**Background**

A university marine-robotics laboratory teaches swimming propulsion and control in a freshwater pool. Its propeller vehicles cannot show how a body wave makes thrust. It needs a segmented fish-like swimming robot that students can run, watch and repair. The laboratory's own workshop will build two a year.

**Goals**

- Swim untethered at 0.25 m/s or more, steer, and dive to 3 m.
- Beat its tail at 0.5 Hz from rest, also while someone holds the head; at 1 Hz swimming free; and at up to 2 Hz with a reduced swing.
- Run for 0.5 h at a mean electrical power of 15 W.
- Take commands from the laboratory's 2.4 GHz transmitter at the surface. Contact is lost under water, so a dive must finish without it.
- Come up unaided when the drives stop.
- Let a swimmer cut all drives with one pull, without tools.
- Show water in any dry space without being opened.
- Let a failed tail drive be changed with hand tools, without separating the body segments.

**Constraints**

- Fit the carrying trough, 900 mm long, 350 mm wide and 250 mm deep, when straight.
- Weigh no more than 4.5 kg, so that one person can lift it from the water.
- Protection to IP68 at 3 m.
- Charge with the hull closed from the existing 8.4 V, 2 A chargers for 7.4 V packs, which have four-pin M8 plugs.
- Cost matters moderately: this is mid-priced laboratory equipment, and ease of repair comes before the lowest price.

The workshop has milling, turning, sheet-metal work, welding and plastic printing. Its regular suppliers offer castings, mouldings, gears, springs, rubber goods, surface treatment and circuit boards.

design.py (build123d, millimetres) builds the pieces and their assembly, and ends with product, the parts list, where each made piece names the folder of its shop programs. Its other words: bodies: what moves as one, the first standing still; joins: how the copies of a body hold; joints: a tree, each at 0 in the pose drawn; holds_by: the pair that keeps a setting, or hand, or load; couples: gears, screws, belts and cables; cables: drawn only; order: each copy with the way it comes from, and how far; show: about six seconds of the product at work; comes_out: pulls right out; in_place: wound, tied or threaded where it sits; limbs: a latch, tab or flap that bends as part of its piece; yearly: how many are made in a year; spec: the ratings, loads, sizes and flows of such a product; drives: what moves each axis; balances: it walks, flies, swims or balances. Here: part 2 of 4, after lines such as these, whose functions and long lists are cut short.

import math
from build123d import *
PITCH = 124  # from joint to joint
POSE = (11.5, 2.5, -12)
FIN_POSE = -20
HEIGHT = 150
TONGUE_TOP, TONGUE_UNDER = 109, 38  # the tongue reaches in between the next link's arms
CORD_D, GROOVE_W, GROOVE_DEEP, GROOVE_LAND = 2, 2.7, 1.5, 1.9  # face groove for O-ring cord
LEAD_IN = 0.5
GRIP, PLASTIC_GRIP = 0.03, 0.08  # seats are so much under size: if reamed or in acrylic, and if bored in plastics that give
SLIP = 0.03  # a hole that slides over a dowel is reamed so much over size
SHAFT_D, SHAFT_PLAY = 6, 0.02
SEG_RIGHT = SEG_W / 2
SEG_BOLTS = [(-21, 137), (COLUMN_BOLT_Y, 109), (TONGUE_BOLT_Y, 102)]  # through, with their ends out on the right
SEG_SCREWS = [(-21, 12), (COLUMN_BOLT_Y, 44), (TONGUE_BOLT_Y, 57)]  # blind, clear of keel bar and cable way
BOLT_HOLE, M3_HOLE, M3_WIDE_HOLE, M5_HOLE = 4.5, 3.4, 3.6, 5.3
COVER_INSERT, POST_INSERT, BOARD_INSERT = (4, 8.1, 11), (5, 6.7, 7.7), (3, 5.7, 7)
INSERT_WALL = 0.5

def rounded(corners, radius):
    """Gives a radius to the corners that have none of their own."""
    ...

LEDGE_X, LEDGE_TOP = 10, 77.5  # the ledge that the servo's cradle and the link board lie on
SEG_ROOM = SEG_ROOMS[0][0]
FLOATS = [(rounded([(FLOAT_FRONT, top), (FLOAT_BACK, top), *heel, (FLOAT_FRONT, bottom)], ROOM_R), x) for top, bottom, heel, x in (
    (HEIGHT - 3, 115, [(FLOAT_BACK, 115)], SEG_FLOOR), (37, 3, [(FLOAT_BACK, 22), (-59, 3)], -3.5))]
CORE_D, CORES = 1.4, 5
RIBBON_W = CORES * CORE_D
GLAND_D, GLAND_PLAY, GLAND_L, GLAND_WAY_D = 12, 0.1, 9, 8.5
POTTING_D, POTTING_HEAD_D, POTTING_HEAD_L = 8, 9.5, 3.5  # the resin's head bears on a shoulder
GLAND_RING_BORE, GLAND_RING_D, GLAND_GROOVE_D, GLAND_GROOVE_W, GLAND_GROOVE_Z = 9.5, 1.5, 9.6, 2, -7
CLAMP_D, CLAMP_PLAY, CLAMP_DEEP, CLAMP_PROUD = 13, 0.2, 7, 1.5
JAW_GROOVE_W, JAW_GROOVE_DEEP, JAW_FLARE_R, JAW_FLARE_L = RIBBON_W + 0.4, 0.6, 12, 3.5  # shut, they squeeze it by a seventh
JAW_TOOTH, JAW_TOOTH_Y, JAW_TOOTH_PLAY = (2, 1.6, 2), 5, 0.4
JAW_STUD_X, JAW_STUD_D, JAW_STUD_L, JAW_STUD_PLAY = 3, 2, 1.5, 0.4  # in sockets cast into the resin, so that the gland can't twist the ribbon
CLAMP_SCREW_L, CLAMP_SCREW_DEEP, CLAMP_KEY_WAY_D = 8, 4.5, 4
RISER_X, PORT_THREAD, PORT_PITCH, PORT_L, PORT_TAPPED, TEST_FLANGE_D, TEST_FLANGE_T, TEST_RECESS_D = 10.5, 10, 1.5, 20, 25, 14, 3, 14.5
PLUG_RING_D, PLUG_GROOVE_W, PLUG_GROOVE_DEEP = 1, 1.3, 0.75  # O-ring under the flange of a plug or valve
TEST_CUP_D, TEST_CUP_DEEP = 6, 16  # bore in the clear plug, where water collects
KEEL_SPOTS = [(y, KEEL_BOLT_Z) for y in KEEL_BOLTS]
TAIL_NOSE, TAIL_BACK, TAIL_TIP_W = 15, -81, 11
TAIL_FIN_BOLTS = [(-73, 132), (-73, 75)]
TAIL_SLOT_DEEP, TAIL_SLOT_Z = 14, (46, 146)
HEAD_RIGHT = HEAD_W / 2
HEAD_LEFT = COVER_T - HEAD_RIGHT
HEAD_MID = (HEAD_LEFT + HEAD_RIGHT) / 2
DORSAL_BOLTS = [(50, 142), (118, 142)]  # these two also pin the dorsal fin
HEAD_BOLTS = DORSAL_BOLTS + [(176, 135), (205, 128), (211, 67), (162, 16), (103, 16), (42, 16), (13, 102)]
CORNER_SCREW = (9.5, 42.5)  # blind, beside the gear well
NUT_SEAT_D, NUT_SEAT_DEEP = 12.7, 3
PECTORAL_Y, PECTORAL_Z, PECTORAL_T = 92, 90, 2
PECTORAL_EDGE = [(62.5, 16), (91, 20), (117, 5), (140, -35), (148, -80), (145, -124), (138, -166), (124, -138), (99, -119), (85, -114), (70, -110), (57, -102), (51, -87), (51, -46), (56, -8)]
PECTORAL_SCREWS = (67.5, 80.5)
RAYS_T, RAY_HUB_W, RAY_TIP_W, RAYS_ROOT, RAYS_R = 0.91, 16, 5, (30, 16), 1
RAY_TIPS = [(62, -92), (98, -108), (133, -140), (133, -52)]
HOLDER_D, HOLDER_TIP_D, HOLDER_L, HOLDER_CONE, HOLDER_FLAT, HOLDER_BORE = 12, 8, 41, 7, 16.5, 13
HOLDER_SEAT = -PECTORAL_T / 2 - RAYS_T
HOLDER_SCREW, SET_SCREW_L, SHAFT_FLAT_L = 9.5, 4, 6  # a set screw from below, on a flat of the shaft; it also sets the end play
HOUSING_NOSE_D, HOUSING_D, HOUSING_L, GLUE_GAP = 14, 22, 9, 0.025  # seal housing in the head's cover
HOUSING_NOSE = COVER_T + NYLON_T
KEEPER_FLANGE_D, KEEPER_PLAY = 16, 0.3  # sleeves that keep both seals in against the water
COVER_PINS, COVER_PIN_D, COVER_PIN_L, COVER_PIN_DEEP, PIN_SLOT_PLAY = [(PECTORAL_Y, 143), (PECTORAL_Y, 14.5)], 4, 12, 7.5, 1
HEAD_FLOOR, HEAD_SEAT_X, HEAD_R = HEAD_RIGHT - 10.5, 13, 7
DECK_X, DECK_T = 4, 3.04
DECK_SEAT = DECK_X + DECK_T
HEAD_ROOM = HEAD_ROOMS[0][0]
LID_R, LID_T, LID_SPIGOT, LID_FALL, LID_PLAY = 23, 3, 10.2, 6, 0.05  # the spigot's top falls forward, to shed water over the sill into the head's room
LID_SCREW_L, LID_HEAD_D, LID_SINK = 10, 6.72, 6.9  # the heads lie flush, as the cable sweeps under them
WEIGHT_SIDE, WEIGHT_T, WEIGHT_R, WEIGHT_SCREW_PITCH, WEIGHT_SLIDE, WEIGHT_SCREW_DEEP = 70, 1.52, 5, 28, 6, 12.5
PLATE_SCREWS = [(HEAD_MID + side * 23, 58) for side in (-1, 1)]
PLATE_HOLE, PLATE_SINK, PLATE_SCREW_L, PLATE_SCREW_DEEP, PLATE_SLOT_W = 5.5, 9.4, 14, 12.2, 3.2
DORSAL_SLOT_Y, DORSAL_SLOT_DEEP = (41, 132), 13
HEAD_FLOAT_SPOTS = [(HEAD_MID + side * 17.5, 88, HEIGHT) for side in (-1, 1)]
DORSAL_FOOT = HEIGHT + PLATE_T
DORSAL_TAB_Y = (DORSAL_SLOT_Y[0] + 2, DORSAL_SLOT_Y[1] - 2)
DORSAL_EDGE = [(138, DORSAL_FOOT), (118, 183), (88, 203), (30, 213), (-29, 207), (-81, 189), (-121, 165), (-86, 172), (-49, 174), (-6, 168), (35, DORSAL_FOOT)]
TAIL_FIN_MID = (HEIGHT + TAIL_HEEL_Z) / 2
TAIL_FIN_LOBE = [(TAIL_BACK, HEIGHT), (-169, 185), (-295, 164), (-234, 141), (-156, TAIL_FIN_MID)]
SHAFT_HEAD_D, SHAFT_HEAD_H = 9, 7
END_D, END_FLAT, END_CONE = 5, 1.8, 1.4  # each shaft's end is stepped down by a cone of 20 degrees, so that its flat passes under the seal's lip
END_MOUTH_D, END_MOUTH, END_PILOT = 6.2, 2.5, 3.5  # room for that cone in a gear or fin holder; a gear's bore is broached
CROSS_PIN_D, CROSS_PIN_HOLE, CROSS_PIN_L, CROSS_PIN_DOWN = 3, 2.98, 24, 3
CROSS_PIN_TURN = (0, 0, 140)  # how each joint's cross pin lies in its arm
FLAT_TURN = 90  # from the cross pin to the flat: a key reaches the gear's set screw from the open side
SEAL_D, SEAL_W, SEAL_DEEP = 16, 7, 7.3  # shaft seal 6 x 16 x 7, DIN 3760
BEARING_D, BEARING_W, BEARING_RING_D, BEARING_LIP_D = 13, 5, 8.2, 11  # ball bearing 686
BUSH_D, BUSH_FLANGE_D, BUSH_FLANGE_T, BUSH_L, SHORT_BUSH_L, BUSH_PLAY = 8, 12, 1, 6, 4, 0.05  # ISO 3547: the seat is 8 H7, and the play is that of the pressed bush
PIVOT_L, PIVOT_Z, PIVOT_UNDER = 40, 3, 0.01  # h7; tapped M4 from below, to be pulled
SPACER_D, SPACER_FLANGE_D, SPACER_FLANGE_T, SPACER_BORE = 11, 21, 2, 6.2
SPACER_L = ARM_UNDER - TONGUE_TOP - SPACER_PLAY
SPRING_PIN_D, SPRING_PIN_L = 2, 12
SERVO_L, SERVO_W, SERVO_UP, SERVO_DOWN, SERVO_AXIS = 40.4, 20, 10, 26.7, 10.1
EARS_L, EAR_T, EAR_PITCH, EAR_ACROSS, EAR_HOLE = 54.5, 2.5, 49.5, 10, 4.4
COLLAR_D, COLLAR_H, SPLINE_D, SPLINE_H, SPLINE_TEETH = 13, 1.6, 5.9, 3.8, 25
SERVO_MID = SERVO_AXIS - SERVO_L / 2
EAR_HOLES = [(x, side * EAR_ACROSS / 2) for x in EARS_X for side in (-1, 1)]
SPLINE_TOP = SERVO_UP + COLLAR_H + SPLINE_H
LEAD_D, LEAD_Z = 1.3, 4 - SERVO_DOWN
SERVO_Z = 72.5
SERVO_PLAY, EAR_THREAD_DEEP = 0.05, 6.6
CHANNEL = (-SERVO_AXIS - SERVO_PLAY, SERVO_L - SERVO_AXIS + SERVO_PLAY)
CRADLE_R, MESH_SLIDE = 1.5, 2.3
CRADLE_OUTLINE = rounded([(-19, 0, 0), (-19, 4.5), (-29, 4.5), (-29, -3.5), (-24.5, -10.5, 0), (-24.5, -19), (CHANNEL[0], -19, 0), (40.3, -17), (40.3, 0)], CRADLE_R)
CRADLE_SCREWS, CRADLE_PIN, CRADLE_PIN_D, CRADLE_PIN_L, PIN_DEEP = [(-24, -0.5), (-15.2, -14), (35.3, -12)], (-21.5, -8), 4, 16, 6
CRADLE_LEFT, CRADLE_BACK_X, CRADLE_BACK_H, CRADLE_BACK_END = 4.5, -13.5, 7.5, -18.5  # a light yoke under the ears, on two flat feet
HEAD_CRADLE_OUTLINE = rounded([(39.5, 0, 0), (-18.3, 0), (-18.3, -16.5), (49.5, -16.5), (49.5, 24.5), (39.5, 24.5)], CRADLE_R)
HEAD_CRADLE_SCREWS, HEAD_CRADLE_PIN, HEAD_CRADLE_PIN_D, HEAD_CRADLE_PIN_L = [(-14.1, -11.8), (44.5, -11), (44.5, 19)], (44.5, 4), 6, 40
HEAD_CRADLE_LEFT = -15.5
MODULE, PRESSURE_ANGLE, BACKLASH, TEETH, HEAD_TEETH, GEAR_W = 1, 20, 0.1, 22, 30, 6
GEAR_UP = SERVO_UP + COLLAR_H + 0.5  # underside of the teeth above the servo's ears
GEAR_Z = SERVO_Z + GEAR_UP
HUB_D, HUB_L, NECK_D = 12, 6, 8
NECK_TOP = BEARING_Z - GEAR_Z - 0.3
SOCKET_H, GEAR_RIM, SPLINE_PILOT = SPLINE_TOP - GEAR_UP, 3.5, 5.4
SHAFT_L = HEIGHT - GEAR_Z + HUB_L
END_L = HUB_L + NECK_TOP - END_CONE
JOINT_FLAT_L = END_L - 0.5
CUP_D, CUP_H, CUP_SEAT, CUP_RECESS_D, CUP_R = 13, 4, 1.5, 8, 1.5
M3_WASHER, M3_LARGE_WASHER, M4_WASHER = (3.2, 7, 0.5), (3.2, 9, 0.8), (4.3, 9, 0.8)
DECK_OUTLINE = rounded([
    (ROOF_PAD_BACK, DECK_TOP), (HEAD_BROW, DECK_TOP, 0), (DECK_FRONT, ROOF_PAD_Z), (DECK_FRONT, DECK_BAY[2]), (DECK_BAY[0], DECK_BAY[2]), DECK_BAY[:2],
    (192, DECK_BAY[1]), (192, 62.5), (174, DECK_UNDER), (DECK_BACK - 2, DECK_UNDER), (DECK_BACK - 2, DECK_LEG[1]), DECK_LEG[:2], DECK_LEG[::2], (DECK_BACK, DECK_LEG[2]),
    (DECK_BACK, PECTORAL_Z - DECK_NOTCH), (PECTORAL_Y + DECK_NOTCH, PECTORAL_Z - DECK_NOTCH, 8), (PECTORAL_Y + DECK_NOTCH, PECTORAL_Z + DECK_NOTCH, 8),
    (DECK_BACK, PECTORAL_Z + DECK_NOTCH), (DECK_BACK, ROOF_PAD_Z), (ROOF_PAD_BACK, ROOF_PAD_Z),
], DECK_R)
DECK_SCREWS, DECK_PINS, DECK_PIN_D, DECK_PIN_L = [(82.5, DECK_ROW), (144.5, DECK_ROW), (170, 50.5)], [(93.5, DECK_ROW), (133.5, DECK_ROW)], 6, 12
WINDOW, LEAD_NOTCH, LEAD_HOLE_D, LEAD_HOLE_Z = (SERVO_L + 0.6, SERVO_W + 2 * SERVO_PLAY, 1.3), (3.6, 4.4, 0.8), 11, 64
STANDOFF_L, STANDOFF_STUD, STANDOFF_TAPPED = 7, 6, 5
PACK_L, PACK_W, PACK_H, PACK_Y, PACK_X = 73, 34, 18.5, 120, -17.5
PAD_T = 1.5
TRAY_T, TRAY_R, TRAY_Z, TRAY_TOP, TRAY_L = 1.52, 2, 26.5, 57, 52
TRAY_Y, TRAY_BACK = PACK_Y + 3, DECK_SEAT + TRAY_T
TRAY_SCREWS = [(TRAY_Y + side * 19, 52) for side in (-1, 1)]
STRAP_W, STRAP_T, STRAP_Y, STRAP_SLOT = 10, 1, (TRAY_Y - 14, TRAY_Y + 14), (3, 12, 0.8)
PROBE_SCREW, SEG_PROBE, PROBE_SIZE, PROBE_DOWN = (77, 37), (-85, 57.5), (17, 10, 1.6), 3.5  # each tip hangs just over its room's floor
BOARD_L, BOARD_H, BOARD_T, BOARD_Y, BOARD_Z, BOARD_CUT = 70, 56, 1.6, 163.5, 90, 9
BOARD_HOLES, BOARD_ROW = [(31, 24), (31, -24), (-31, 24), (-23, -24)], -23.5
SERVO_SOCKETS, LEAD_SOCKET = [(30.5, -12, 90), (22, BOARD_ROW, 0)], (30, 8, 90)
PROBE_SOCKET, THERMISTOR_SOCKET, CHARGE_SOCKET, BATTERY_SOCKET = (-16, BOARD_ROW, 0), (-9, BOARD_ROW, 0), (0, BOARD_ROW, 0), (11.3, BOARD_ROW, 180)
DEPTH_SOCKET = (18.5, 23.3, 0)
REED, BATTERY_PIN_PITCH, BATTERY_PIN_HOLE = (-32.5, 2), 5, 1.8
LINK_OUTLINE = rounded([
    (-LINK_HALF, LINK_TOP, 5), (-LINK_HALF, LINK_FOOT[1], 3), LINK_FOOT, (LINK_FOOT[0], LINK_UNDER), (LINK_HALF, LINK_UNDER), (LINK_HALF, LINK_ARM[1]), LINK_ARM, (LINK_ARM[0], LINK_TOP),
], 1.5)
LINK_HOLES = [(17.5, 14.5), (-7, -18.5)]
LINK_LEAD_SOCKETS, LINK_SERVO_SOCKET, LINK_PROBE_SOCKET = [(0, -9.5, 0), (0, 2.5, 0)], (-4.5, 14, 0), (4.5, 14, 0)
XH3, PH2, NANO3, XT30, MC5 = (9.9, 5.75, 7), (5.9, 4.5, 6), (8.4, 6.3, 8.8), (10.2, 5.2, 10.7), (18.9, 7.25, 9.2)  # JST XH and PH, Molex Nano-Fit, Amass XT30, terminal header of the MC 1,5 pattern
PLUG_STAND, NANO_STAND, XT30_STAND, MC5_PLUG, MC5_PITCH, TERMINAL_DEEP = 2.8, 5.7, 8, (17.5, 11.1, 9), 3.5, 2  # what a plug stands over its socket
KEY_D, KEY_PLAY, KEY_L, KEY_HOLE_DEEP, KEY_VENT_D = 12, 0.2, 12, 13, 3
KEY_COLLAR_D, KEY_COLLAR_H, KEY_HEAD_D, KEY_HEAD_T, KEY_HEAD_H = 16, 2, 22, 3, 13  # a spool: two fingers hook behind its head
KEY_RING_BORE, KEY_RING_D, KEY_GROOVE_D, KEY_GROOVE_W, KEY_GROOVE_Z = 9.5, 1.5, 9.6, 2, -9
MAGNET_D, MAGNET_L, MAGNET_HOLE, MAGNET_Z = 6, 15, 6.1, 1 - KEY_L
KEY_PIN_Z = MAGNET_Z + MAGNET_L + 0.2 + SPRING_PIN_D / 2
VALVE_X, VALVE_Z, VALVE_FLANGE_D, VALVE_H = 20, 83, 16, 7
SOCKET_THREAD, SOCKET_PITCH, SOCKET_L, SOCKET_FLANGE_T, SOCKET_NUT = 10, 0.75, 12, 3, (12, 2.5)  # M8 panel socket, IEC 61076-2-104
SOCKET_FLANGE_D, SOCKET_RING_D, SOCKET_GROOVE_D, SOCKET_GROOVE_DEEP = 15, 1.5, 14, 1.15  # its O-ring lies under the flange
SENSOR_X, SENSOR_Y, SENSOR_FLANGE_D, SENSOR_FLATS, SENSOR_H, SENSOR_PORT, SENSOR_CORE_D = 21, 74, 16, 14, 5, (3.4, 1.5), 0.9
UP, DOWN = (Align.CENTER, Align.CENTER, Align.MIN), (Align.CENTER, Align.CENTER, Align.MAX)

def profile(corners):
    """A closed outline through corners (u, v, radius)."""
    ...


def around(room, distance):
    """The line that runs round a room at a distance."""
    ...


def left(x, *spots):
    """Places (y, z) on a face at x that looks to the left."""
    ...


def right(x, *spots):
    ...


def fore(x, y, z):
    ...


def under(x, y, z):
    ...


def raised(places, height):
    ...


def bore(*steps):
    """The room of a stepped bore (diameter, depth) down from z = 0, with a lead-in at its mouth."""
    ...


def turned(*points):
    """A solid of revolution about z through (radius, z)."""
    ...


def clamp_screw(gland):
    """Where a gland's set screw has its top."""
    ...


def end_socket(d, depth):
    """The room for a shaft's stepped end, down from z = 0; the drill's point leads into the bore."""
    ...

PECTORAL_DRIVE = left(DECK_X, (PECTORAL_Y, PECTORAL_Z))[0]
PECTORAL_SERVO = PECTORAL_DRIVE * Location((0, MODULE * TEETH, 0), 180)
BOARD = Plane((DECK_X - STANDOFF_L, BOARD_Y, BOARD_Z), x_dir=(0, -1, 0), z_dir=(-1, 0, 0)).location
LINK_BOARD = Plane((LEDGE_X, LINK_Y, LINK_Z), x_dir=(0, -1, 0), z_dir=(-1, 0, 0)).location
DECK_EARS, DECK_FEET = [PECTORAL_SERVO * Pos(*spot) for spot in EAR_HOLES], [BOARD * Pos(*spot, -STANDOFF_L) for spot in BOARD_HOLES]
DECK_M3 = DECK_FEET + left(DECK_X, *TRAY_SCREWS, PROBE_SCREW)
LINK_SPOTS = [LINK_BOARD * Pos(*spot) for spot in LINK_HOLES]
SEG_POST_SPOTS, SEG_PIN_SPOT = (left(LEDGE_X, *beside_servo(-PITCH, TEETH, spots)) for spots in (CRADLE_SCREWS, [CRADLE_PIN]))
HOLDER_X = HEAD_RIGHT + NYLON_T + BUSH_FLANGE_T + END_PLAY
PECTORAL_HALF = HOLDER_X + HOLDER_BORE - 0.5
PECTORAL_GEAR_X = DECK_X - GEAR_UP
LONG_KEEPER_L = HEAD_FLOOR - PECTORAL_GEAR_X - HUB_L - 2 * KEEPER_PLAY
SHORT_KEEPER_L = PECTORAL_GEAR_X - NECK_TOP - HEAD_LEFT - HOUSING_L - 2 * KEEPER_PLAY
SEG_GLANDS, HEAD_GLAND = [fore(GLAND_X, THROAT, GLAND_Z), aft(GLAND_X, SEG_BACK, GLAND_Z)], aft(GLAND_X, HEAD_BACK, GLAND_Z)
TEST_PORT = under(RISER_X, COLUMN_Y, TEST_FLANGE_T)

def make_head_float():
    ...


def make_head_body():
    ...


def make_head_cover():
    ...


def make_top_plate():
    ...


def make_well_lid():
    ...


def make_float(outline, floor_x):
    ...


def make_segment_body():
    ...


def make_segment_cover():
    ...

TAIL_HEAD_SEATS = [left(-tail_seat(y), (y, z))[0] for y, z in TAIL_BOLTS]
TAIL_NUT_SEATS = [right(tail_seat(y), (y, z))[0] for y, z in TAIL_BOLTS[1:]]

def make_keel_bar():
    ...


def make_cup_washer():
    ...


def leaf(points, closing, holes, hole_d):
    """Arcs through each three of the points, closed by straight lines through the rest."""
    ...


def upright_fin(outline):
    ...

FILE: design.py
def dorsal_outline():
    low = HEIGHT - DORSAL_SLOT_DEEP + 0.2
    tab = [(DORSAL_TAB_Y[0], DORSAL_FOOT), (DORSAL_TAB_Y[0], low), (DORSAL_TAB_Y[1], low), (DORSAL_TAB_Y[1], DORSAL_FOOT)]
    return leaf(DORSAL_EDGE, tab, DORSAL_BOLTS, BOLT_HOLE)


def make_dorsal_fin():
    return upright_fin(dorsal_outline())


def tail_fin_outline():
    edge = TAIL_FIN_LOBE + [(y, 2 * TAIL_FIN_MID - z) for y, z in TAIL_FIN_LOBE[-2::-1]]
    low, high, front = TAIL_SLOT_Z[0] + 2, TAIL_SLOT_Z[1] - 2, TAIL_BACK + TAIL_SLOT_DEEP - 0.5
    return leaf(edge, [(TAIL_BACK, low), (front, low), (front, high), (TAIL_BACK, high)], TAIL_FIN_BOLTS, M3_HOLE)


def make_tail_fin():
    return upright_fin(tail_fin_outline())


def pectoral_outline():
    return leaf(PECTORAL_EDGE, [(PECTORAL_EDGE[0][0], PECTORAL_EDGE[-1][1])], [(x, 0) for x in PECTORAL_SCREWS], M3_HOLE)


def make_pectoral_fin():
    with BuildPart() as fin:
        extrude(pectoral_outline(), PECTORAL_T / 2, both=True)
    return fin.part


def make_fin_rays():
    hub = Vector(sum(PECTORAL_SCREWS) / 2, 0)
    with BuildPart() as rays:
        with BuildSketch() as outline:
            with Locations((PECTORAL_EDGE[0][0], 0)):
                Rectangle(*RAYS_ROOT, align=(Align.MIN, Align.CENTER))
            for tip in map(Vector, RAY_TIPS):
                aside = (tip - hub).normalized().rotate(Axis.Z, 90) / 2
                Polygon(hub - aside * RAY_HUB_W, tip - aside * RAY_TIP_W, tip + aside * RAY_TIP_W, hub + aside * RAY_HUB_W, align=None)
            fillet(outline.vertices(), RAYS_R)
            with Locations(*[(x, 0) for x in PECTORAL_SCREWS]):
                Circle(M3_HOLE / 2, mode=Mode.SUBTRACT)
        extrude(amount=RAYS_T / 2, both=True)
    return rays.part


def make_fin_holder():
    """Along z from its inner end; rays and fin lie on the flat that looks toward +x."""
    with BuildPart() as holder:
        add(turned((0, 0), (HOLDER_TIP_D / 2, 0), (HOLDER_D / 2, HOLDER_CONE), (HOLDER_D / 2, HOLDER_L - 1), (HOLDER_D / 2 - 1, HOLDER_L), (0, HOLDER_L)))
        add(under(0, 0, 0) * end_socket(END_D, HOLDER_BORE), mode=Mode.SUBTRACT)
        with Locations((HOLDER_SEAT, 0, HOLDER_FLAT)):
            Box(HOLDER_D, HOLDER_D, HOLDER_L, align=(Align.MIN, Align.CENTER, Align.MIN), mode=Mode.SUBTRACT)
        with Locations(right(0, *[(0, x - HOLDER_X) for x in PECTORAL_SCREWS])):
            Hole(1.5)
        with Locations(left(0, (0, HOLDER_SCREW))):
            Cylinder(1.5, HOLDER_D / 2, align=UP, mode=Mode.SUBTRACT)
    return holder.part


def stepped_end(shoulder, tip):
    """Half section of a shaft's end, from where its cone begins."""
    way, r = math.copysign(1, tip - shoulder), (END_D - SHAFT_PLAY) / 2
    return [((SHAFT_D - SHAFT_PLAY) / 2, shoulder), (r, shoulder + way * END_CONE), (r, tip - way * LEAD_IN), (r - LEAD_IN, tip), (0, tip)]


def make_pectoral_shaft():
    """Along z, which points to the fish's left."""
    with BuildPart() as shaft:
        add(turned(*stepped_end(HOLDER_X, PECTORAL_HALF)[::-1], *stepped_end(-HOLDER_X, -PECTORAL_HALF)))
        with Locations(fore(0, 0, PECTORAL_PIN)):
            Hole(SPRING_PIN_D / 2)
        with Locations(left(-END_FLAT, *[(0, side * (PECTORAL_HALF - SHAFT_FLAT_L / 2)) for side in (-1, 1)])):
            Box(SHAFT_FLAT_L, SHAFT_D, SHAFT_D, align=UP, mode=Mode.SUBTRACT)
    return shaft.part


PECTORAL_PIN = -PECTORAL_GEAR_X - HUB_L / 2


def make_seal_housing():
    """Cemented to the inside of the head's cover at z = 0; its nose reaches through."""
    nose = HOUSING_NOSE
    with BuildPart() as housing:
        add(turned((0, -HOUSING_L), (HOUSING_D / 2, -HOUSING_L), (HOUSING_D / 2, 0), (HOUSING_NOSE_D / 2, 0), (HOUSING_NOSE_D / 2, nose - LEAD_IN), (HOUSING_NOSE_D / 2 - LEAD_IN, nose), (0, nose)))
        add(under(0, 0, -HOUSING_L) * bore((SEAL_D - GRIP, SEAL_DEEP)), mode=Mode.SUBTRACT)
        add(Pos(0, 0, nose) * bore((BUSH_D, nose + HOUSING_L)), mode=Mode.SUBTRACT)
    return housing.part


# Drive

def make_joint_shaft():
    """Hangs from z = 0, flush with the top of the arm that it turns; its flat looks toward +x."""
    r, head = (SHAFT_D - SHAFT_PLAY) / 2, SHAFT_HEAD_D / 2
    with BuildPart() as shaft:
        add(turned((0, 0), (head - LEAD_IN, 0), (head, -LEAD_IN), (head, -SHAFT_HEAD_H), (r, -SHAFT_HEAD_H), *stepped_end(END_L + END_CONE - SHAFT_L, -SHAFT_L)))
        with Locations(CROSS_HOLE):
            Hole(CROSS_PIN_HOLE / 2)
        with Locations(right(END_FLAT, (0, JOINT_FLAT_L / 2 - SHAFT_L))):
            Box(JOINT_FLAT_L, SHAFT_D, SHAFT_D, align=UP, mode=Mode.SUBTRACT)
    return shaft.part


CROSS_HOLE = Rot(0, 0, -FLAT_TURN) * right(0, (0, -CROSS_PIN_DOWN))[0]

def sleeve(length, flange_d=SPACER_FLANGE_D):
    with BuildPart() as spacer:
        Cylinder(flange_d / 2, SPACER_FLANGE_T, align=UP)
        Cylinder(SPACER_D / 2, length, align=UP)
        chamfer(spacer.edges().group_by(Axis.Z)[-1], LEAD_IN)
        add(Pos(0, 0, length) * bore((SPACER_BORE, length)), mode=Mode.SUBTRACT)
    return spacer.part


def make_spacer():
    return sleeve(SPACER_L)


def make_short_spacer():
    """Under the lid of the head's gear well."""
    return sleeve(SPACER_L - LID_T)


def make_long_keeper():
    return sleeve(LONG_KEEPER_L, KEEPER_FLANGE_D)


def make_short_keeper():
    return sleeve(SHORT_KEEPER_L, KEEPER_FLANGE_D)


def gear_outline(teeth):
    """Involute teeth, the first on +x."""
    pitch_r = MODULE * teeth / 2
    base, tip, root = pitch_r * math.cos(math.radians(PRESSURE_ANGLE)), pitch_r + MODULE, pitch_r - 1.25 * MODULE

    def involute(r):
        angle = math.acos(min(base / r, 1))
        return math.tan(angle) - angle

    def spot(r, angle):
        return r * math.cos(angle), r * math.sin(angle)

    half = (math.pi * MODULE / 2 - BACKLASH) / (2 * pitch_r) + involute(pitch_r)
    flank = [(r, half - involute(r)) for r in (base + (tip - base) * k / 4 for k in range(5))]
    step = 2 * math.pi / teeth
    with BuildSketch() as outline:
        with BuildLine():
            for mid in (k * step for k in range(teeth)):
                rising, falling = ([spot(r, mid + side * angle) for r, angle in flank] for side in (-1, 1))
                Line(spot(root, mid - half), rising[0])
                Spline(*rising)
                ThreePointArc(rising[-1], spot(tip, mid), falling[-1])
                Spline(*falling[::-1])
                Line(falling[0], spot(root, mid + half))
                ThreePointArc(spot(root, mid + half), spot(root, mid + step / 2), spot(root, mid + step - half))
        make_face()
    return outline.face()


def hub_gear(teeth):
    with BuildPart() as gear:
        extrude(gear_outline(teeth), GEAR_W, dir=(0, 0, 1))
        Cylinder(HUB_D / 2, HUB_L, align=DOWN)
        Cylinder(NECK_D / 2, NECK_TOP, align=UP)  # keeps the shaft in, against the bearing's inner ring or the keeper
    return gear.part


def flatted_bore():
    with BuildSketch() as section:
        Circle(END_D / 2)
        with Locations((END_FLAT + SHAFT_PLAY / 2, 0)):
            Rectangle(END_D, END_D, align=(Align.MIN, Align.CENTER), mode=Mode.SUBTRACT)
    return section.face()


def joint_gear(teeth):
    """The flat in its bore carries the torque; a set screw takes up the play and holds it on."""
    with BuildPart() as gear:
        add(hub_gear(teeth))
        add(Pos(0, 0, NECK_TOP) * end_socket(END_PILOT, NECK_TOP), mode=Mode.SUBTRACT)
        extrude(Pos(0, 0, -HUB_L) * flatted_bore(), HUB_L + NECK_TOP, mode=Mode.SUBTRACT)
        with Locations(right(0, (0, -HUB_L / 2))):
            Cylinder(1.5, HUB_D / 2, align=UP, mode=Mode.SUBTRACT)
    return gear.part


def make_pectoral_gear():
    with BuildPart() as gear:
        add(hub_gear(TEETH))
        add(Pos(0, 0, NECK_TOP) * bore((SHAFT_D, NECK_TOP + HUB_L)), mode=Mode.SUBTRACT)
        with Locations(fore(0, 0, -HUB_L / 2)):
            Hole(SPRING_PIN_D / 2)
    return gear.part


def make_joint_gear():
    return joint_gear(TEETH)


def make_head_joint_gear():
    return joint_gear(HEAD_TEETH)


def spline_socket():
    """Corners of the socket for a servo's 25-tooth spline, 5.9 across."""
    outer, inner, step = SPLINE_D / 2 + 0.04, SPLINE_PILOT / 2 + 0.02, 2 * math.pi / SPLINE_TEETH
    tooth = [(outer, -0.17), (inner, -0.13), (inner, 0.13), (outer, 0.17)]
    return [(r * math.cos((k + part) * step), r * math.sin((k + part) * step)) for k in range(SPLINE_TEETH) for r, part in tooth]


def servo_gear(teeth):
    with BuildPart() as gear:
        extrude(gear_outline(teeth), GEAR_W, dir=(0, 0, 1))
        with BuildSketch():
            Polygon(*spline_socket(), align=None)
        extrude(amount=GEAR_W, mode=Mode.SUBTRACT)
        with Locations((0, 0, SOCKET_H)):
            Cylinder(MODULE * teeth / 2 - GEAR_RIM, GEAR_W, align=UP, mode=Mode.SUBTRACT)
    return gear.part


def make_servo_gear():
    return servo_gear(TEETH)


def make_head_servo_gear():
    return servo_gear(HEAD_TEETH)


def cradle(outline, left_x, seat_x, screws, pin, pin_d):
    with BuildPart() as block:
        with BuildSketch(Plane.YZ.offset(left_x)):
            add(profile(outline))
            with Locations(*screws):
                Circle(M5_HOLE / 2, mode=Mode.SUBTRACT)
            with Locations(pin):
                Circle((pin_d + SLIP) / 2, mode=Mode.SUBTRACT)
        extrude(amount=seat_x - left_x)
        with Locations((-SERVO_W / 2 - SERVO_PLAY, sum(CHANNEL) / 2, 0)):
            Box(2 * SERVO_W, CHANNEL[1] - CHANNEL[0], 2 * SERVO_DOWN, align=(Align.MIN, Align.CENTER, Align.CENTER), mode=Mode.SUBTRACT)
        with Locations(CRADLE_EARS):
            Cylinder(2, EAR_THREAD_DEEP, align=DOWN, mode=Mode.SUBTRACT)
    return block.part


CRADLE_EARS = [(y, -x, 0) for x, y in EAR_HOLES]
CRADLE_BACK = rounded([(CRADLE_BACK_END, 0, 0), (CRADLE_BACK_END, -CRADLE_BACK_H), (CRADLE_OUTLINE[-1][0], -CRADLE_BACK_H, 0), CRADLE_OUTLINE[-1]], CRADLE_R)


def make_servo_cradle():
    with BuildPart() as block:
        add(cradle(CRADLE_OUTLINE, CRADLE_BACK_X, LEDGE_X, CRADLE_SCREWS, CRADLE_PIN, CRADLE_PIN_D))
        with BuildSketch(Plane.YZ.offset(CRADLE_BACK_X)):
            Rectangle(3 * SERVO_L, 2 * SERVO_DOWN)
            add(profile(CRADLE_BACK), mode=Mode.SUBTRACT)
        extrude(amount=CRADLE_LEFT - CRADLE_BACK_X, mode=Mode.SUBTRACT)
    return block.part


def make_head_servo_cradle():
    return cradle(HEAD_CRADLE_OUTLINE, HEAD_CRADLE_LEFT, HEAD_SEAT_X, HEAD_CRADLE_SCREWS, HEAD_CRADLE_PIN, HEAD_CRADLE_PIN_D)


def deck_window(allowance=0):
    length, width, radius = WINDOW
    with BuildSketch() as window:
        with Locations((PECTORAL_Y + MODULE * TEETH, PECTORAL_Z - SERVO_MID)):
            RectangleRounded(width - 2 * allowance, length - 2 * allowance, radius)
    return window.face()


def deck_blank(allowance=0):
    """The servo's lead passes the notch as the case goes in, and comes back to the board through the round hole."""
    y = PECTORAL_Y + MODULE * TEETH
    with BuildSketch() as blank:
        add(profile(DECK_OUTLINE))
        add(deck_window(allowance), mode=Mode.SUBTRACT)
        with Locations((y, PECTORAL_Z - SERVO_AXIS)):
            RectangleRounded(*LEAD_NOTCH, rotation=90, mode=Mode.SUBTRACT)
        with Locations((y, LEAD_HOLE_Z)):
            Circle(LEAD_HOLE_D / 2, mode=Mode.SUBTRACT)
        with Locations(*DECK_SCREWS):
            Circle(PLATE_HOLE / 2, mode=Mode.SUBTRACT)
    return blank.face()


def make_deck():
    with BuildPart() as deck:
        with BuildSketch(Plane.YZ.offset(DECK_X)):
            add(deck_blank())
            with Locations(DECK_PINS[0]):
                Circle((DECK_PIN_D + SLIP) / 2, mode=Mode.SUBTRACT)
            with Locations(DECK_PINS[1]):
                SlotCenterToCenter(PIN_SLOT_PLAY, DECK_PIN_D + SLIP, mode=Mode.SUBTRACT)
        extrude(amount=DECK_T)
        with Locations(DECK_EARS):
            Hole(2)
        with Locations(DECK_M3):
            Hole(1.5)
    return deck.part


# Electrics and trim

def make_main_board():
    with BuildPart() as board:
        extrude(profile(BOARD_OUTLINE), BOARD_T)
        with Locations(*BOARD_HOLES):
            Hole(1.6)
        with Locations(BATTERY_SOCKET[:2]):
            with GridLocations(BATTERY_PIN_PITCH, 0, 2, 1):
                Hole(BATTERY_PIN_HOLE / 2)
    return board.part


def make_link_board():
    """In each segment it fuses the servo, joins the leak probe, and passes supply and pulse on to the next."""
    with BuildPart() as board:
        extrude(profile(LINK_OUTLINE), BOARD_T)
        with Locations(*LINK_HOLES):
            Hole(1.6)
    return board.part


BOARD_OUTLINE = [
    (BOARD_L / 2, -BOARD_H / 2, 2), (BOARD_L / 2, BOARD_H / 2, 2), (-BOARD_L / 2, BOARD_H / 2, 2),
    (-BOARD_L / 2, BOARD_CUT - BOARD_H / 2, 0), (BOARD_CUT - BOARD_L / 2, -BOARD_H / 2, 0),
]
TRAY_EDGE = PACK_X - PACK_W / 2
STRAP_SLOT_X = PACK_X + PACK_W / 2 + STRAP_SLOT[0] / 2


def make_battery_tray():
    section = [(TRAY_EDGE, TRAY_Z, 0), (TRAY_BACK, TRAY_Z, TRAY_R + TRAY_T), (TRAY_BACK, TRAY_TOP, 0), (DECK_SEAT, TRAY_TOP, 0), (DECK_SEAT, TRAY_Z + TRAY_T, TRAY_R), (TRAY_EDGE, TRAY_Z + TRAY_T, 0)]
    with BuildPart() as tray:
        extrude(Plane.XZ.offset(-TRAY_Y) * profile(section), TRAY_L / 2, both=True)
        with Locations(left(DECK_SEAT, *TRAY_SCREWS)):
            Hole(M3_HOLE / 2)
        with BuildSketch():
            with Locations(*[(STRAP_SLOT_X, y) for y in STRAP_Y]):
                RectangleRounded(*STRAP_SLOT)
        extrude(amount=TRAY_TOP, mode=Mode.SUBTRACT)
    return tray.part


def make_trim_weight():
    with BuildPart() as weight:
        with BuildSketch():
            RectangleRounded(WEIGHT_SIDE, WEIGHT_SIDE, WEIGHT_R)
            with GridLocations(0, WEIGHT_SCREW_PITCH, 1, 2):
                SlotCenterToCenter(2 * WEIGHT_SLIDE, BOLT_HOLE, mode=Mode.SUBTRACT)
        extrude(amount=WEIGHT_T)
    return weight.part


def make_switch_key():
    """Pushed home, where its O-ring holds it, its magnet closes the reed switch; one pull cuts the drives. A pin through the waist traps the magnet."""
    stem, waist, collar, head, neck = (KEY_D - KEY_PLAY) / 2, KEY_D / 2, KEY_COLLAR_D / 2, KEY_HEAD_D / 2, KEY_HEAD_H - KEY_HEAD_T
    with BuildPart() as key:
        add(turned((0, -KEY_L), (stem - 1, -KEY_L), (stem, 1 - KEY_L), (stem, 0), (collar, 0), (collar, KEY_COLLAR_H), (waist, KEY_COLLAR_H), (waist, neck),
                   (head, neck), (head, KEY_HEAD_H - 1), (head - 1, KEY_HEAD_H), (0, KEY_HEAD_H)))
        add(Pos(0, 0, KEY_GROOVE_Z) * ring(KEY_GROOVE_D, KEY_D, KEY_GROOVE_W), mode=Mode.SUBTRACT)
        with Locations((0, 0, KEY_HEAD_H)):
            Hole(MAGNET_HOLE / 2, KEY_HEAD_H - MAGNET_Z)
        with Locations(fore(0, 0, KEY_PIN_Z)):
            Hole(SPRING_PIN_D / 2)
    return key.part


def make_cable_gland():
    """The sleeve, from its wet end at z = 0 down."""
    r = (GLAND_D - GLAND_PLAY) / 2
    with BuildPart() as gland:
        add(turned((0, 0), (r, 0), (r, LEAD_IN - GLAND_L), (r - LEAD_IN, -GLAND_L), (0, -GLAND_L)))
        add(Pos(0, 0, GLAND_GROOVE_Z) * ring(GLAND_GROOVE_D, GLAND_D, GLAND_GROOVE_W), mode=Mode.SUBTRACT)
        CounterBoreHole(POTTING_D / 2, POTTING_HEAD_D / 2, POTTING_HEAD_L)
    return gland.part


def make_clamp_jaw():
    """One of two like halves, with z = 0 on the hull's face; its tooth lies in the other's notch."""
    flare = JAW_FLARE_R - math.sqrt(JAW_FLARE_R ** 2 - JAW_FLARE_L ** 2)
    with BuildPart() as jaw:
        with Locations((0, 0, -CLAMP_DEEP)):
            Cylinder((CLAMP_D - CLAMP_PLAY) / 2, CLAMP_DEEP + CLAMP_PROUD, align=UP)
        chamfer(jaw.edges().group_by(Axis.Z)[0], LEAD_IN)
        split(bisect_by=Plane.YZ)
        with BuildSketch(Plane.XZ):
            with BuildLine():
                groove = Polyline((JAW_GROOVE_DEEP + flare, CLAMP_PROUD), (0, CLAMP_PROUD), (0, -CLAMP_DEEP), (JAW_GROOVE_DEEP, -CLAMP_DEEP), (JAW_GROOVE_DEEP, CLAMP_PROUD - JAW_FLARE_L))
                TangentArc(groove @ 1, groove @ 0, tangent=(0, 1))
            make_face()
        extrude(amount=JAW_GROOVE_W / 2, both=True, mode=Mode.SUBTRACT)
        with Locations((0, JAW_TOOTH_Y, -CLAMP_SCREW_DEEP)):
            Box(*JAW_TOOTH)
        with Locations((0, -JAW_GROOVE_W / 2, -CLAMP_SCREW_DEEP)):
            Box(JAW_TOOTH[0] + JAW_TOOTH_PLAY, CLAMP_D, JAW_TOOTH[2] + JAW_TOOTH_PLAY, align=(Align.CENTER, Align.MAX, Align.CENTER), mode=Mode.SUBTRACT)
        with Locations((JAW_STUD_X, 0, -CLAMP_DEEP)):
            Cylinder(JAW_STUD_D / 2, JAW_STUD_L, align=DOWN)
        with Locations(clamp_screw(Pos(CLAMP_PLAY / 2))):
            Cylinder(M3_HOLE / 2, CLAMP_SCREW_L, align=DOWN, mode=Mode.SUBTRACT)
    return jaw.part


# Bought parts

def make_servo_case():
    with BuildPart() as case:
        with Locations((SERVO_MID, 0, -SERVO_DOWN)):
            Box(SERVO_L, SERVO_W, SERVO_UP + SERVO_DOWN, align=UP)
        fillet(case.edges().filter_by(Axis.Z), 1)
        for z in (4.9, -17.5):  # seams between lid, middle and floor
            with BuildSketch(Plane.XY.offset(z)):
                with Locations((SERVO_MID, 0)):
                    Rectangle(SERVO_L + 1, SERVO_W + 1)
                    Rectangle(SERVO_L - 0.5, SERVO_W - 0.5, mode=Mode.SUBTRACT)
            extrude(amount=0.25, mode=Mode.SUBTRACT)
        with BuildSketch():
            with Locations((SERVO_MID, 0)):
                RectangleRounded(EARS_L, SERVO_W, 1.6)
            with Locations(*EAR_HOLES):
                Circle(EAR_HOLE / 2, mode=Mode.SUBTRACT)
        extrude(amount=EAR_T)
        with Locations((0, 0, SERVO_UP)):
            Cylinder(COLLAR_D / 2, COLLAR_H, align=UP)
        with Locations((-8, 0, SERVO_UP)):
            Cylinder(5, COLLAR_H, align=UP)
        with Locations((0, 0, SERVO_UP + COLLAR_H)):
            Hole(SPLINE_D / 2 + 0.2, 2)
        with Locations((SERVO_AXIS, 0, LEAD_Z)):
            Box(3, 3 * LEAD_D + 0.6, LEAD_D + 0.6, mode=Mode.SUBTRACT)  # where the lead comes out
    return case.part


def make_servo_output():
    with BuildPart() as output:
        with Locations((0, 0, SPLINE_TOP)):
            Cylinder(SPLINE_D / 2, SPLINE_H + 2, align=DOWN)
            with PolarLocations(SPLINE_D / 2, SPLINE_TEETH):
                Box(0.59, 0.31, SOCKET_H, align=DOWN, mode=Mode.SUBTRACT)
            Hole(1.5, SPLINE_H + 1)
    return output.part


def make_shaft_seal():
    """Its back lies on z = 0; the open side faces the water."""
    r, h = SHAFT_D / 2, (SEAL_D - SHAFT_D) / 2
    ring = [(0.93, 0), (1, 0.1), (1, 0.9), (0.93, 1), (0.76, 1), (0.72, 0.95), (0.72, 0.28)]
    lip = [(0.3, 0.28), (0.25, 0.42), (0.3, 0.56), (0.36, 0.8), (0.36, 0.88), (0.3, 0.95), (0.23, 0.95), (-0.03, 0.72), (0.205, 0.28), (0.22, 0)]
    return turned(*[(r + a * h, b * SEAL_W) for a, b in ring], *[(r + a * SEAL_W, b * SEAL_W) for a, b in lip])


def ring(inside, outside, height):
    with BuildPart() as part:
        Cylinder(outside / 2, height, align=UP)
        Hole(inside / 2)
    return part.part


def make_bearing_outer_ring():
    with BuildPart() as outer:
        Cylinder(BEARING_D / 2, BEARING_W, align=UP)
        chamfer(outer.edges().filter_by(GeomType.CIRCLE), 0.3)
        Hole(BEARING_RING_D / 2 + 0.2)
    return outer.part


def make_bush(length):
    r, tip = (BUSH_D + GRIP) / 2, BUSH_FLANGE_T - length
    inside = (SHAFT_D + BUSH_PLAY) / 2
    return turned((inside, tip), (r - 0.3, tip), (r, tip + 0.5), (r, 0), (BUSH_FLANGE_D / 2, 0), (BUSH_FLANGE_D / 2, BUSH_FLANGE_T), (inside + 0.3, BUSH_FLANGE_T), (inside, BUSH_FLANGE_T - 0.3))


def make_dowel(d, length):
    with BuildPart() as pin:
        Cylinder(d / 2, length, align=UP)
        chamfer(pin.edges().filter_by(GeomType.CIRCLE), d / 10)
    return pin.part


def make_pull_dowel(length):
    with BuildPart() as pin:
        add(make_dowel(SHAFT_D - PIVOT_UNDER, length))
        Cylinder(2, 6, align=UP, mode=Mode.SUBTRACT)
        Cylinder(1.65, 10, align=UP, mode=Mode.SUBTRACT)
    return pin.part


def make_insert(thread, length, _):
    with BuildPart() as insert:
        Cylinder(thread / 2 + INSERT_WALL, length, align=DOWN)
        Hole(thread / 2)
    return insert.part


def make_spring_pin():
    with BuildPart() as pin:
        Cylinder(SPRING_PIN_D / 2, SPRING_PIN_L)
        chamfer(pin.edges().filter_by(GeomType.CIRCLE), 0.2)
        Hole(SPRING_PIN_D / 2 - 0.4)
        with Locations((0, -SPRING_PIN_D / 2)):
            Box(0.24, SPRING_PIN_D, SPRING_PIN_L, mode=Mode.SUBTRACT)
    return pin.part


def make_cord(room):
    path = around(room, GROOVE_LAND + GROOVE_W / 2)
    with BuildPart() as cord:
        with BuildSketch(Plane(path @ 0, z_dir=path % 0)):
            Circle(CORD_D / 2)
        sweep(path=path)
    return cord.part


def make_o_ring(inside, cord):
    with BuildPart() as o_ring:
        Torus((inside + cord) / 2, cord / 2)
    return o_ring.part


def screw(d, length, head, key=0, cross=0):
    """head: (radius, z) from its underside up; a hexagon socket or a cross recess."""
    top = head[-1][1]
    with BuildPart() as part:
        add(turned(*dict.fromkeys([(0, -length), (0.39 * d, -length), (d / 2, 0.12 * d - length), (d / 2, head[0][1]), *head, (0, top)])))
        with BuildSketch(Plane.XY.offset(top)):
            if key:
                RegularPolygon(key / 2, 6, major_radius=False)
            else:
                Rectangle(cross, cross / 4)
                Rectangle(cross / 4, cross)
        extrude(amount=-0.35 * d, mode=Mode.SUBTRACT)
    return part.part


def make_button_screw(length):
    return screw(4, length, [(3.8, 0), (3.8, 0.35), (3.4, 1), (2.6, 1.7), (1.6, 2.2)], key=2.5)


def make_pan_screw(length):
    return screw(3, length, [(2.8, 0), (2.8, 1.1), (2.4, 1.9), (1.6, 2.4)], cross=3)


def make_cap_screw(d, length):
    r = 0.75 * d + 0.5
    return screw(d, length, [(r, 0), (r, 0.9 * d), (0.9 * r, d)], key=d / 2 + 1)


def make_plate_screw():
    return screw(5, PLATE_SCREW_L, [(2.501, -2.15), (4.65, 0)], cross=5)


def make_lid_screw():
    return screw(3, LID_SCREW_L, [(1.501, 1.5 - LID_HEAD_D / 2), (LID_HEAD_D / 2, 0)], key=2)


def make_set_screw(length):
    return screw(3, length, [(1.5, -0.3), (1.2, 0)], key=1.5)


def make_lock_nut(d, flats, hexagon, height):
    with BuildPart() as nut:
        with BuildSketch():
            RegularPolygon(flats / 2, 6, major_radius=False)
        extrude(amount=hexagon)
        Cylinder(flats / 2 - 0.2, height, align=UP)
        fillet(nut.edges().group_by(Axis.Z)[-1], 0.5)
        Hole(d / 2)
    return nut.part


def make_standoff():
    flats, undercut = 5.5, 0.75
    with BuildPart() as standoff:
        Cylinder(0.59 * flats, STANDOFF_L, align=UP)
        chamfer(standoff.edges().filter_by(GeomType.CIRCLE), 0.08 * flats)
        with BuildSketch():
            RegularPolygon(flats / 2, 6, major_radius=False, rotation=30)
        extrude(amount=STANDOFF_L, mode=Mode.INTERSECT)
        with Locations((0, 0, STANDOFF_L)):
            Cylinder(1.5, STANDOFF_TAPPED, align=DOWN, mode=Mode.SUBTRACT)
        Cylinder(1.175, undercut, align=DOWN)
        with Locations((0, 0, -undercut)):
            Cylinder(1.5, STANDOFF_STUD - undercut, align=DOWN)
        chamfer(standoff.edges().group_by(Axis.Z)[0], 0.3)
    return standoff.part


def penetrator(flange_d, height):
    """Its flange lies on z = 0, with a groove for the O-ring."""
    d, length = PORT_THREAD, PORT_L
    with BuildPart() as plug:
        add(turned((0, -length), (d / 2 - 0.8, -length), (d / 2, 0.8 - length), (d / 2, 0), (flange_d / 2, 0), (flange_d / 2, height - 0.4), (flange_d / 2 - 0.4, height), (0, height)))
        add(ring(d, d + 2 * PLUG_GROOVE_W, PLUG_GROOVE_DEEP), mode=Mode.SUBTRACT)
    return plug.part


def make_screw_plug(flange_d, height):
    with BuildPart() as plug:
        add(penetrator(flange_d, height))
        with BuildSketch(Plane.XY.offset(height)):
            RegularPolygon(PORT_THREAD / 4, 6, major_radius=False)
        extrude(amount=-4, mode=Mode.SUBTRACT)
    return plug.part


def make_test_plug():
    """Clear, and bored from its tip, so that water from the cable way runs down to where it shows."""
    with BuildPart() as plug:
        add(make_screw_plug(TEST_FLANGE_D, TEST_FLANGE_T))
        with Locations(under(0, 0, -PORT_L)):
            Hole(TEST_CUP_D / 2, TEST_CUP_DEEP)
    return plug.part


def make_depth_sensor():
    with BuildPart() as sensor:
        add(penetrator(SENSOR_FLANGE_D, SENSOR_H))
        Box(SENSOR_FLATS, 2 * SENSOR_FLANGE_D, 3 * PORT_L, mode=Mode.INTERSECT)
        with Locations((0, 0, SENSOR_H)):
            Hole(SENSOR_PORT[0] / 2, SENSOR_PORT[1])
    return sensor.part


def make_relief_valve():
    with BuildPart() as valve:
        add(make_screw_plug(VALVE_FLANGE_D, VALVE_H))
        with Locations((0, 0, VALVE_H)):
            with PolarLocations(PORT_THREAD / 2 + 0.5, 6):
                Hole(1, VALVE_H / 2)
        with Locations(under(0, 0, -PORT_L)):
            Hole(PORT_THREAD / 4, PORT_L)
    return valve.part


def make_grommet():
    """In a hole from z = 0 down."""
    bore, waist, rim, lip = 4, LEAD_HOLE_D / 2, 6.75, 1.5
    return turned((bore, lip), (rim - 0.5, lip), (rim, 0), (waist, 0), (waist, -DECK_T), (rim, -DECK_T), (rim - 0.5, -DECK_T - lip), (bore, -DECK_T - lip))


def make_blank_potting():
    head, stem = POTTING_HEAD_D / 2, POTTING_D / 2
    with BuildPart() as potting:
        add(turned((0, 0), (head, 0), (head, -POTTING_HEAD_L), (stem, -POTTING_HEAD_L), (stem, -GLAND_L), (0, -GLAND_L)))
        with GridLocations(2 * JAW_STUD_X, 0, 2, 1):
            Hole((JAW_STUD_D + JAW_STUD_PLAY) / 2, JAW_STUD_L + JAW_STUD_PLAY)
    return potting.part


def make_gland_potting():
    """In it each core is bared and tinned over 3, so that no water creeps in along the strands."""
    with BuildPart() as potting:
        add(make_blank_potting())
        with BuildSketch():
            SlotOverall(RIBBON_W, CORE_D, rotation=90)
        extrude(amount=-GLAND_L, mode=Mode.SUBTRACT)
    return potting.part


def make_charging_socket():
    with BuildPart() as socket:
        Cylinder(SOCKET_FLANGE_D / 2, SOCKET_FLANGE_T, align=UP)
        chamfer(socket.edges().group_by(Axis.Z)[-1], 0.4)
        add(ring(SOCKET_THREAD, SOCKET_GROOVE_D, SOCKET_GROOVE_DEEP), mode=Mode.SUBTRACT)
        Cylinder(SOCKET_THREAD / 2, SOCKET_L, align=DOWN)
        with Locations((0, 0, SOCKET_FLANGE_T)):
            Cylinder(4, 7, align=DOWN, mode=Mode.SUBTRACT)
        with Locations((0, 0, -SOCKET_L)):
            Cylinder(2.7, SOCKET_L + SOCKET_FLANGE_T - 0.5, align=UP)
            with GridLocations(2.5, 2.5, 2, 2):
                Cylinder(0.7, 3, align=DOWN)
    return socket.part


def make_socket_nut():
    flats, height = SOCKET_NUT
    with BuildPart() as nut:
        with BuildSketch():
            RegularPolygon(flats / 2, 6, major_radius=False)
            Circle(SOCKET_THREAD / 2, mode=Mode.SUBTRACT)
        extrude(amount=-height)
    return nut.part


def make_socket_cap():
    return turned((2.9, -5), (4, -5), (4, 0), (6, 0), (6, 3.5), (5.5, 4), (0, 4), (0, 0.5), (2.9, 0.5))


def make_battery():
    with BuildPart() as pack:
        Box(PACK_W, PACK_L, PACK_H, align=UP)
        fillet(pack.edges().filter_by(Axis.Y), 2)
    return pack.part


def make_battery_pad():
    with BuildPart() as pad:
        Box(PACK_W, PACK_L, PAD_T, align=DOWN)
    return pad.part


def make_strap():
    with BuildPart() as strap:
        with BuildSketch(Plane.XZ):
            with Locations((0, (PACK_H - PAD_T - TRAY_T) / 2)):
                RectangleRounded(PACK_W + 2 * STRAP_T, PACK_H + PAD_T + TRAY_T + 2 * STRAP_T, STRAP_T)
                Rectangle(PACK_W, PACK_H + PAD_T + TRAY_T, mode=Mode.SUBTRACT)
        extrude(amount=STRAP_W / 2, both=True)
    return strap.part


def make_leak_probe():
    with BuildPart() as probe:
        with Locations((-PROBE_DOWN, 0)):
            Box(*PROBE_SIZE, align=UP)
        Hole(1.6)
    return probe.part


def make_socket(length, width, height):
    """A shrouded board socket; the slot in its wall keys the plug."""
    with BuildPart() as socket:
        Box(length, width, height, align=UP)
        with Locations((0, 0, 2)):
            Box(length - 1.6, width - 1.6, height, align=UP, mode=Mode.SUBTRACT)
        with Locations((0, -width / 2, 3)):
            Box(1.5, 2, height, align=UP, mode=Mode.SUBTRACT)
    return socket.part

def make_plug(length, width, height, stand=PLUG_STAND):
    with BuildPart() as plug:
        with Locations((0, 0, 2)):
            Box(length - 1.6 + GRIP, width - 1.6 + GRIP, height + stand - 2, align=UP)
        with Locations((0, 0.9 - width / 2, 3.5)):
            Box(1.3, 1.4, height - 3.5, align=UP)
    return plug.part


def make_lead_plug():
    """Five screw terminals, so that a cable can be drawn through the hull first."""
    with BuildPart() as plug:
        add(make_plug(*MC5))
        with Locations((0, 0, MC5[2])):
            Box(*MC5_PLUG, align=UP)
        with Locations(Pos(0, 0, MC5[2] + MC5_PLUG[2]), fore(0, MC5_PLUG[1] / 2, MC5[2] + MC5_PLUG[2] / 2)):
            with GridLocations(MC5_PITCH, 0, 5, 1):
                Hole(1.3, TERMINAL_DEEP)
    return plug.part


def port(board, x, y, turn):
    return board * Location((x, y, BOARD_T), turn)


# Places
LINKS = [Rot(0, 0, POSE[0])]
for angle in POSE[1:]:
    LINKS.append(LINKS[-1] * Location((0, -PITCH, 0), angle))
SEGMENTS, TAIL = LINKS[:2], LINKS[2]
CARRIERS = [Location()] + [link * Pos(0, -PITCH) for link in SEGMENTS]  # at each joint, on the body ahead of it
SHAFTS = [link * Rot(0, 0, turn + FLAT_TURN) for link, turn in zip(LINKS, CROSS_PIN_TURN)]
DRIVE_TEETH = (HEAD_TEETH, TEETH, TEETH)
SERVOS = [carrier * Location((0, MODULE * teeth, SERVO_Z), -90) for carrier, teeth in zip(CARRIERS, DRIVE_TEETH)]
OUTPUTS = [servo * Rot(0, 0, 90 + 180 / teeth - angle - turn - FLAT_TURN) for servo, teeth, angle, turn in zip(SERVOS, DRIVE_TEETH, POSE, CROSS_PIN_TURN)]
OUTPUTS.append(PECTORAL_SERVO * Rot(0, 0, 180 + 180 / TEETH - FIN_POSE))
CRADLES = [servo * Rot(0, 0, 90) for servo in SERVOS]
PECTORAL_AXIS = Location((0, PECTORAL_Y, PECTORAL_Z), (-FIN_POSE, 0, 0))
GEARS = raised(SHAFTS, GEAR_Z) + raised([PECTORAL_DRIVE * Rot(0, 0, FIN_POSE)], GEAR_UP)
HOLDERS = [PECTORAL_AXIS * spot for spot in right(HOLDER_X, (0, 0)) + left(-HOLDER_X, (0, 0))]
HOUSING = left(HEAD_LEFT, (PECTORAL_Y, PECTORAL_Z))[0]
RIGHT_WALL = right(HEAD_RIGHT, (PECTORAL_Y, PECTORAL_Z))[0]
FIN_SCREWS = [PECTORAL_AXIS * Pos(side * x, 0, PECTORAL_T / 2) for side in (1, -1) for x in PECTORAL_SCREWS]
COVER_SCREWS = [link * spot for link in SEGMENTS for spot in left(-SEG_RIGHT, *SEG_SCREWS)] + left(-HEAD_RIGHT, CORNER_SCREW)
HEAD_BOLT_SEATS = left(-HEAD_RIGHT - CUP_SEAT, *HEAD_BOLTS)
COVER_BOLTS = [link * spot for link in SEGMENTS for spot in left(-SEG_RIGHT, *SEG_BOLTS)]
COVER_NUTS = right(HEAD_RIGHT - NUT_SEAT_DEEP, *HEAD_BOLTS) + [link * spot for link in SEGMENTS for spot in right(SEG_RIGHT - NUT_SEAT_DEEP, *SEG_BOLTS)]
SMALL_HEADS = [link * spot for link in SEGMENTS for spot in left(-SEG_RIGHT, *KEEL_SPOTS)] + [TAIL * seat for seat in TAIL_HEAD_SEATS]
SMALL_NUTS = [TAIL * seat for seat in TAIL_NUT_SEATS]
GLANDS = [HEAD_GLAND] + [link * spot for link in SEGMENTS for spot in SEG_GLANDS]
SLEEVES = raised(GLANDS, -CLAMP_DEEP)
HUB_SCREWS = [gear * right(END_FLAT + SET_SCREW_L, (0, -HUB_L / 2))[0] for gear in GEARS[:3]]
HOLDER_SCREWS = [holder * left(-END_FLAT - SET_SCREW_L, (0, HOLDER_SCREW))[0] for holder in HOLDERS]
SEG_POSTS = [link * spot for link in SEGMENTS for spot in SEG_POST_SPOTS]
LINK_BOARDS, LINK_FEET = [link * LINK_BOARD for link in SEGMENTS], [link * spot for link in SEGMENTS for spot in LINK_SPOTS]
SERVO_PORTS = [port(BOARD, *spot) for spot in SERVO_SOCKETS] + [port(board, *LINK_SERVO_SOCKET) for board in LINK_BOARDS]
LEAD_PORTS = [port(BOARD, *LEAD_SOCKET)] + [port(board, *spot) for board in LINK_BOARDS for spot in LINK_LEAD_SOCKETS]
PROBE_PORTS = [port(BOARD, *PROBE_SOCKET)] + [port(board, *LINK_PROBE_SOCKET) for board in LINK_BOARDS]
THERMISTOR_PORT, CHARGE_PORT, BATTERY_PORT, DEPTH_PORT = (port(BOARD, *spot) for spot in (THERMISTOR_SOCKET, CHARGE_SOCKET, BATTERY_SOCKET, DEPTH_SOCKET))
PROBES = left(DECK_X, PROBE_SCREW) + [link * left(-SERVO_W / 2, SEG_PROBE)[0] for link in SEGMENTS]
TEST_PORTS = [link * TEST_PORT for link in SEGMENTS]
PACK = Pos(PACK_X, PACK_Y, TRAY_Z + TRAY_T + PAD_T)
CORD_UP = GROOVE_DEEP - CORD_D / 2


if __name__ == "__main__":
    segment_body, segment_cover, segment_cord, keel_bar = make_segment_body(), make_segment_cover(), make_cord(SEG_ROOM), make_keel_bar()
    joint_shaft, spacer, shaft_seal, spring_pin = make_joint_shaft(), make_spacer(), make_shaft_seal(), make_spring_pin()
    outer_ring, inner_ring = make_bearing_outer_ring(), ring(SHAFT_D, BEARING_RING_D, BEARING_W)
    pivot_bush, shaft_bush = make_bush(BUSH_L), make_bush(SHORT_BUSH_L)
    pivot_pin, cross_pin = make_pull_dowel(PIVOT_L), make_dowel(CROSS_PIN_D, CROSS_PIN_L)
    cradle_pin, deck_pin, cover_pin = make_dowel(CRADLE_PIN_D, CRADLE_PIN_L), make_dowel(DECK_PIN_D, DECK_PIN_L), make_dowel(COVER_PIN_D, COVER_PIN_L)
    servo_case, servo_output, servo_cradle = make_servo_case(), make_servo_output(), make_servo_cradle()
    small_joint_gear, small_servo_gear = make_joint_gear(), make_servo_gear()
    fin_holder, pectoral_fin, fin_rays, trim_weight, strap = make_fin_holder(), make_pectoral_fin(), make_fin_rays(), make_trim_weight(), make_strap()
    cup_washer, standoff, link_board, probe = make_cup_washer(), make_standoff(), make_link_board(), make_leak_probe()
    head_foam, upper_foam, lower_foam = make_head_float(), *(make_float(*pocket) for pocket in FLOATS)
    gland, gland_ring, gland_potting = make_cable_gland(), make_o_ring(GLAND_RING_BORE, GLAND_RING_D), make_gland_potting()
    clamp_jaw, jaw_screw = make_clamp_jaw(), make_set_screw(CLAMP_SCREW_L)
    test_plug, plug_ring = make_test_plug(), make_o_ring(PORT_THREAD, PLUG_RING_D)
    cover_insert, post_insert, board_insert = make_insert(*COVER_INSERT), make_insert(*POST_INSERT), make_insert(*BOARD_INSERT)
    head_bolt, segment_bolt = make_cap_screw(4, 95), make_button_screw(45)
    cover_screw, belly_screw, chin_screw, ear_screw = make_button_screw(16), make_button_screw(12), make_button_screw(20), make_button_screw(8)
    keel_screw, fin_bolt, gear_screw, fin_screw = make_pan_screw(30), make_pan_screw(20), make_pan_screw(5), make_pan_screw(8)
    short_screw, lid_screw, set_screw = make_pan_screw(6), make_lid_screw(), make_set_screw(SET_SCREW_L)
    head_post_screw, post_screw, deck_screw, plate_screw = make_cap_screw(5, 35), make_cap_screw(5, 12), make_cap_screw(5, 10), make_plate_screw()
    cover_nut, small_nut = make_lock_nut(4, 7, 3.2, 5), make_lock_nut(3, 5.5, 2.4, 4)
    nut_washer, small_washer, large_washer = ring(*M4_WASHER), ring(*M3_WASHER), ring(*M3_LARGE_WASHER)
    servo_socket, servo_plug, lead_socket, lead_plug = make_socket(*NANO3), make_plug(*NANO3, NANO_STAND), make_socket(*MC5), make_lead_plug()
    probe_socket, probe_plug = make_socket(*PH2), make_plug(*PH2)
    assembly = Compound(children=[
        Location() * make_head_body(),  # Head body-1
        Location() * make_head_cover(),  # Head cover-1
        *[place * cover_pin for place in left(HEAD_LEFT + COVER_PIN_DEEP, *COVER_PINS)],  # Cover pin
        Plane.YZ.offset(HEAD_LEFT + CORD_UP).location * make_cord(HEAD_ROOM),  # Head cord-1
        *[Pos(spot) * head_foam for spot in HEAD_FLOAT_SPOTS],  # Head foam
        Pos(0, 0, HEIGHT) * make_top_plate(),  # Top plate-1
        *[Pos(x, y, DORSAL_FOOT - 0.05) * plate_screw for x, y in PLATE_SCREWS],  # Plate screw
        Pos(HEAD_MID, 0, 0) * make_dorsal_fin(),  # Dorsal fin-1
        Pos(0, 0, TONGUE_UNDER) * make_well_lid(),  # Well lid-1
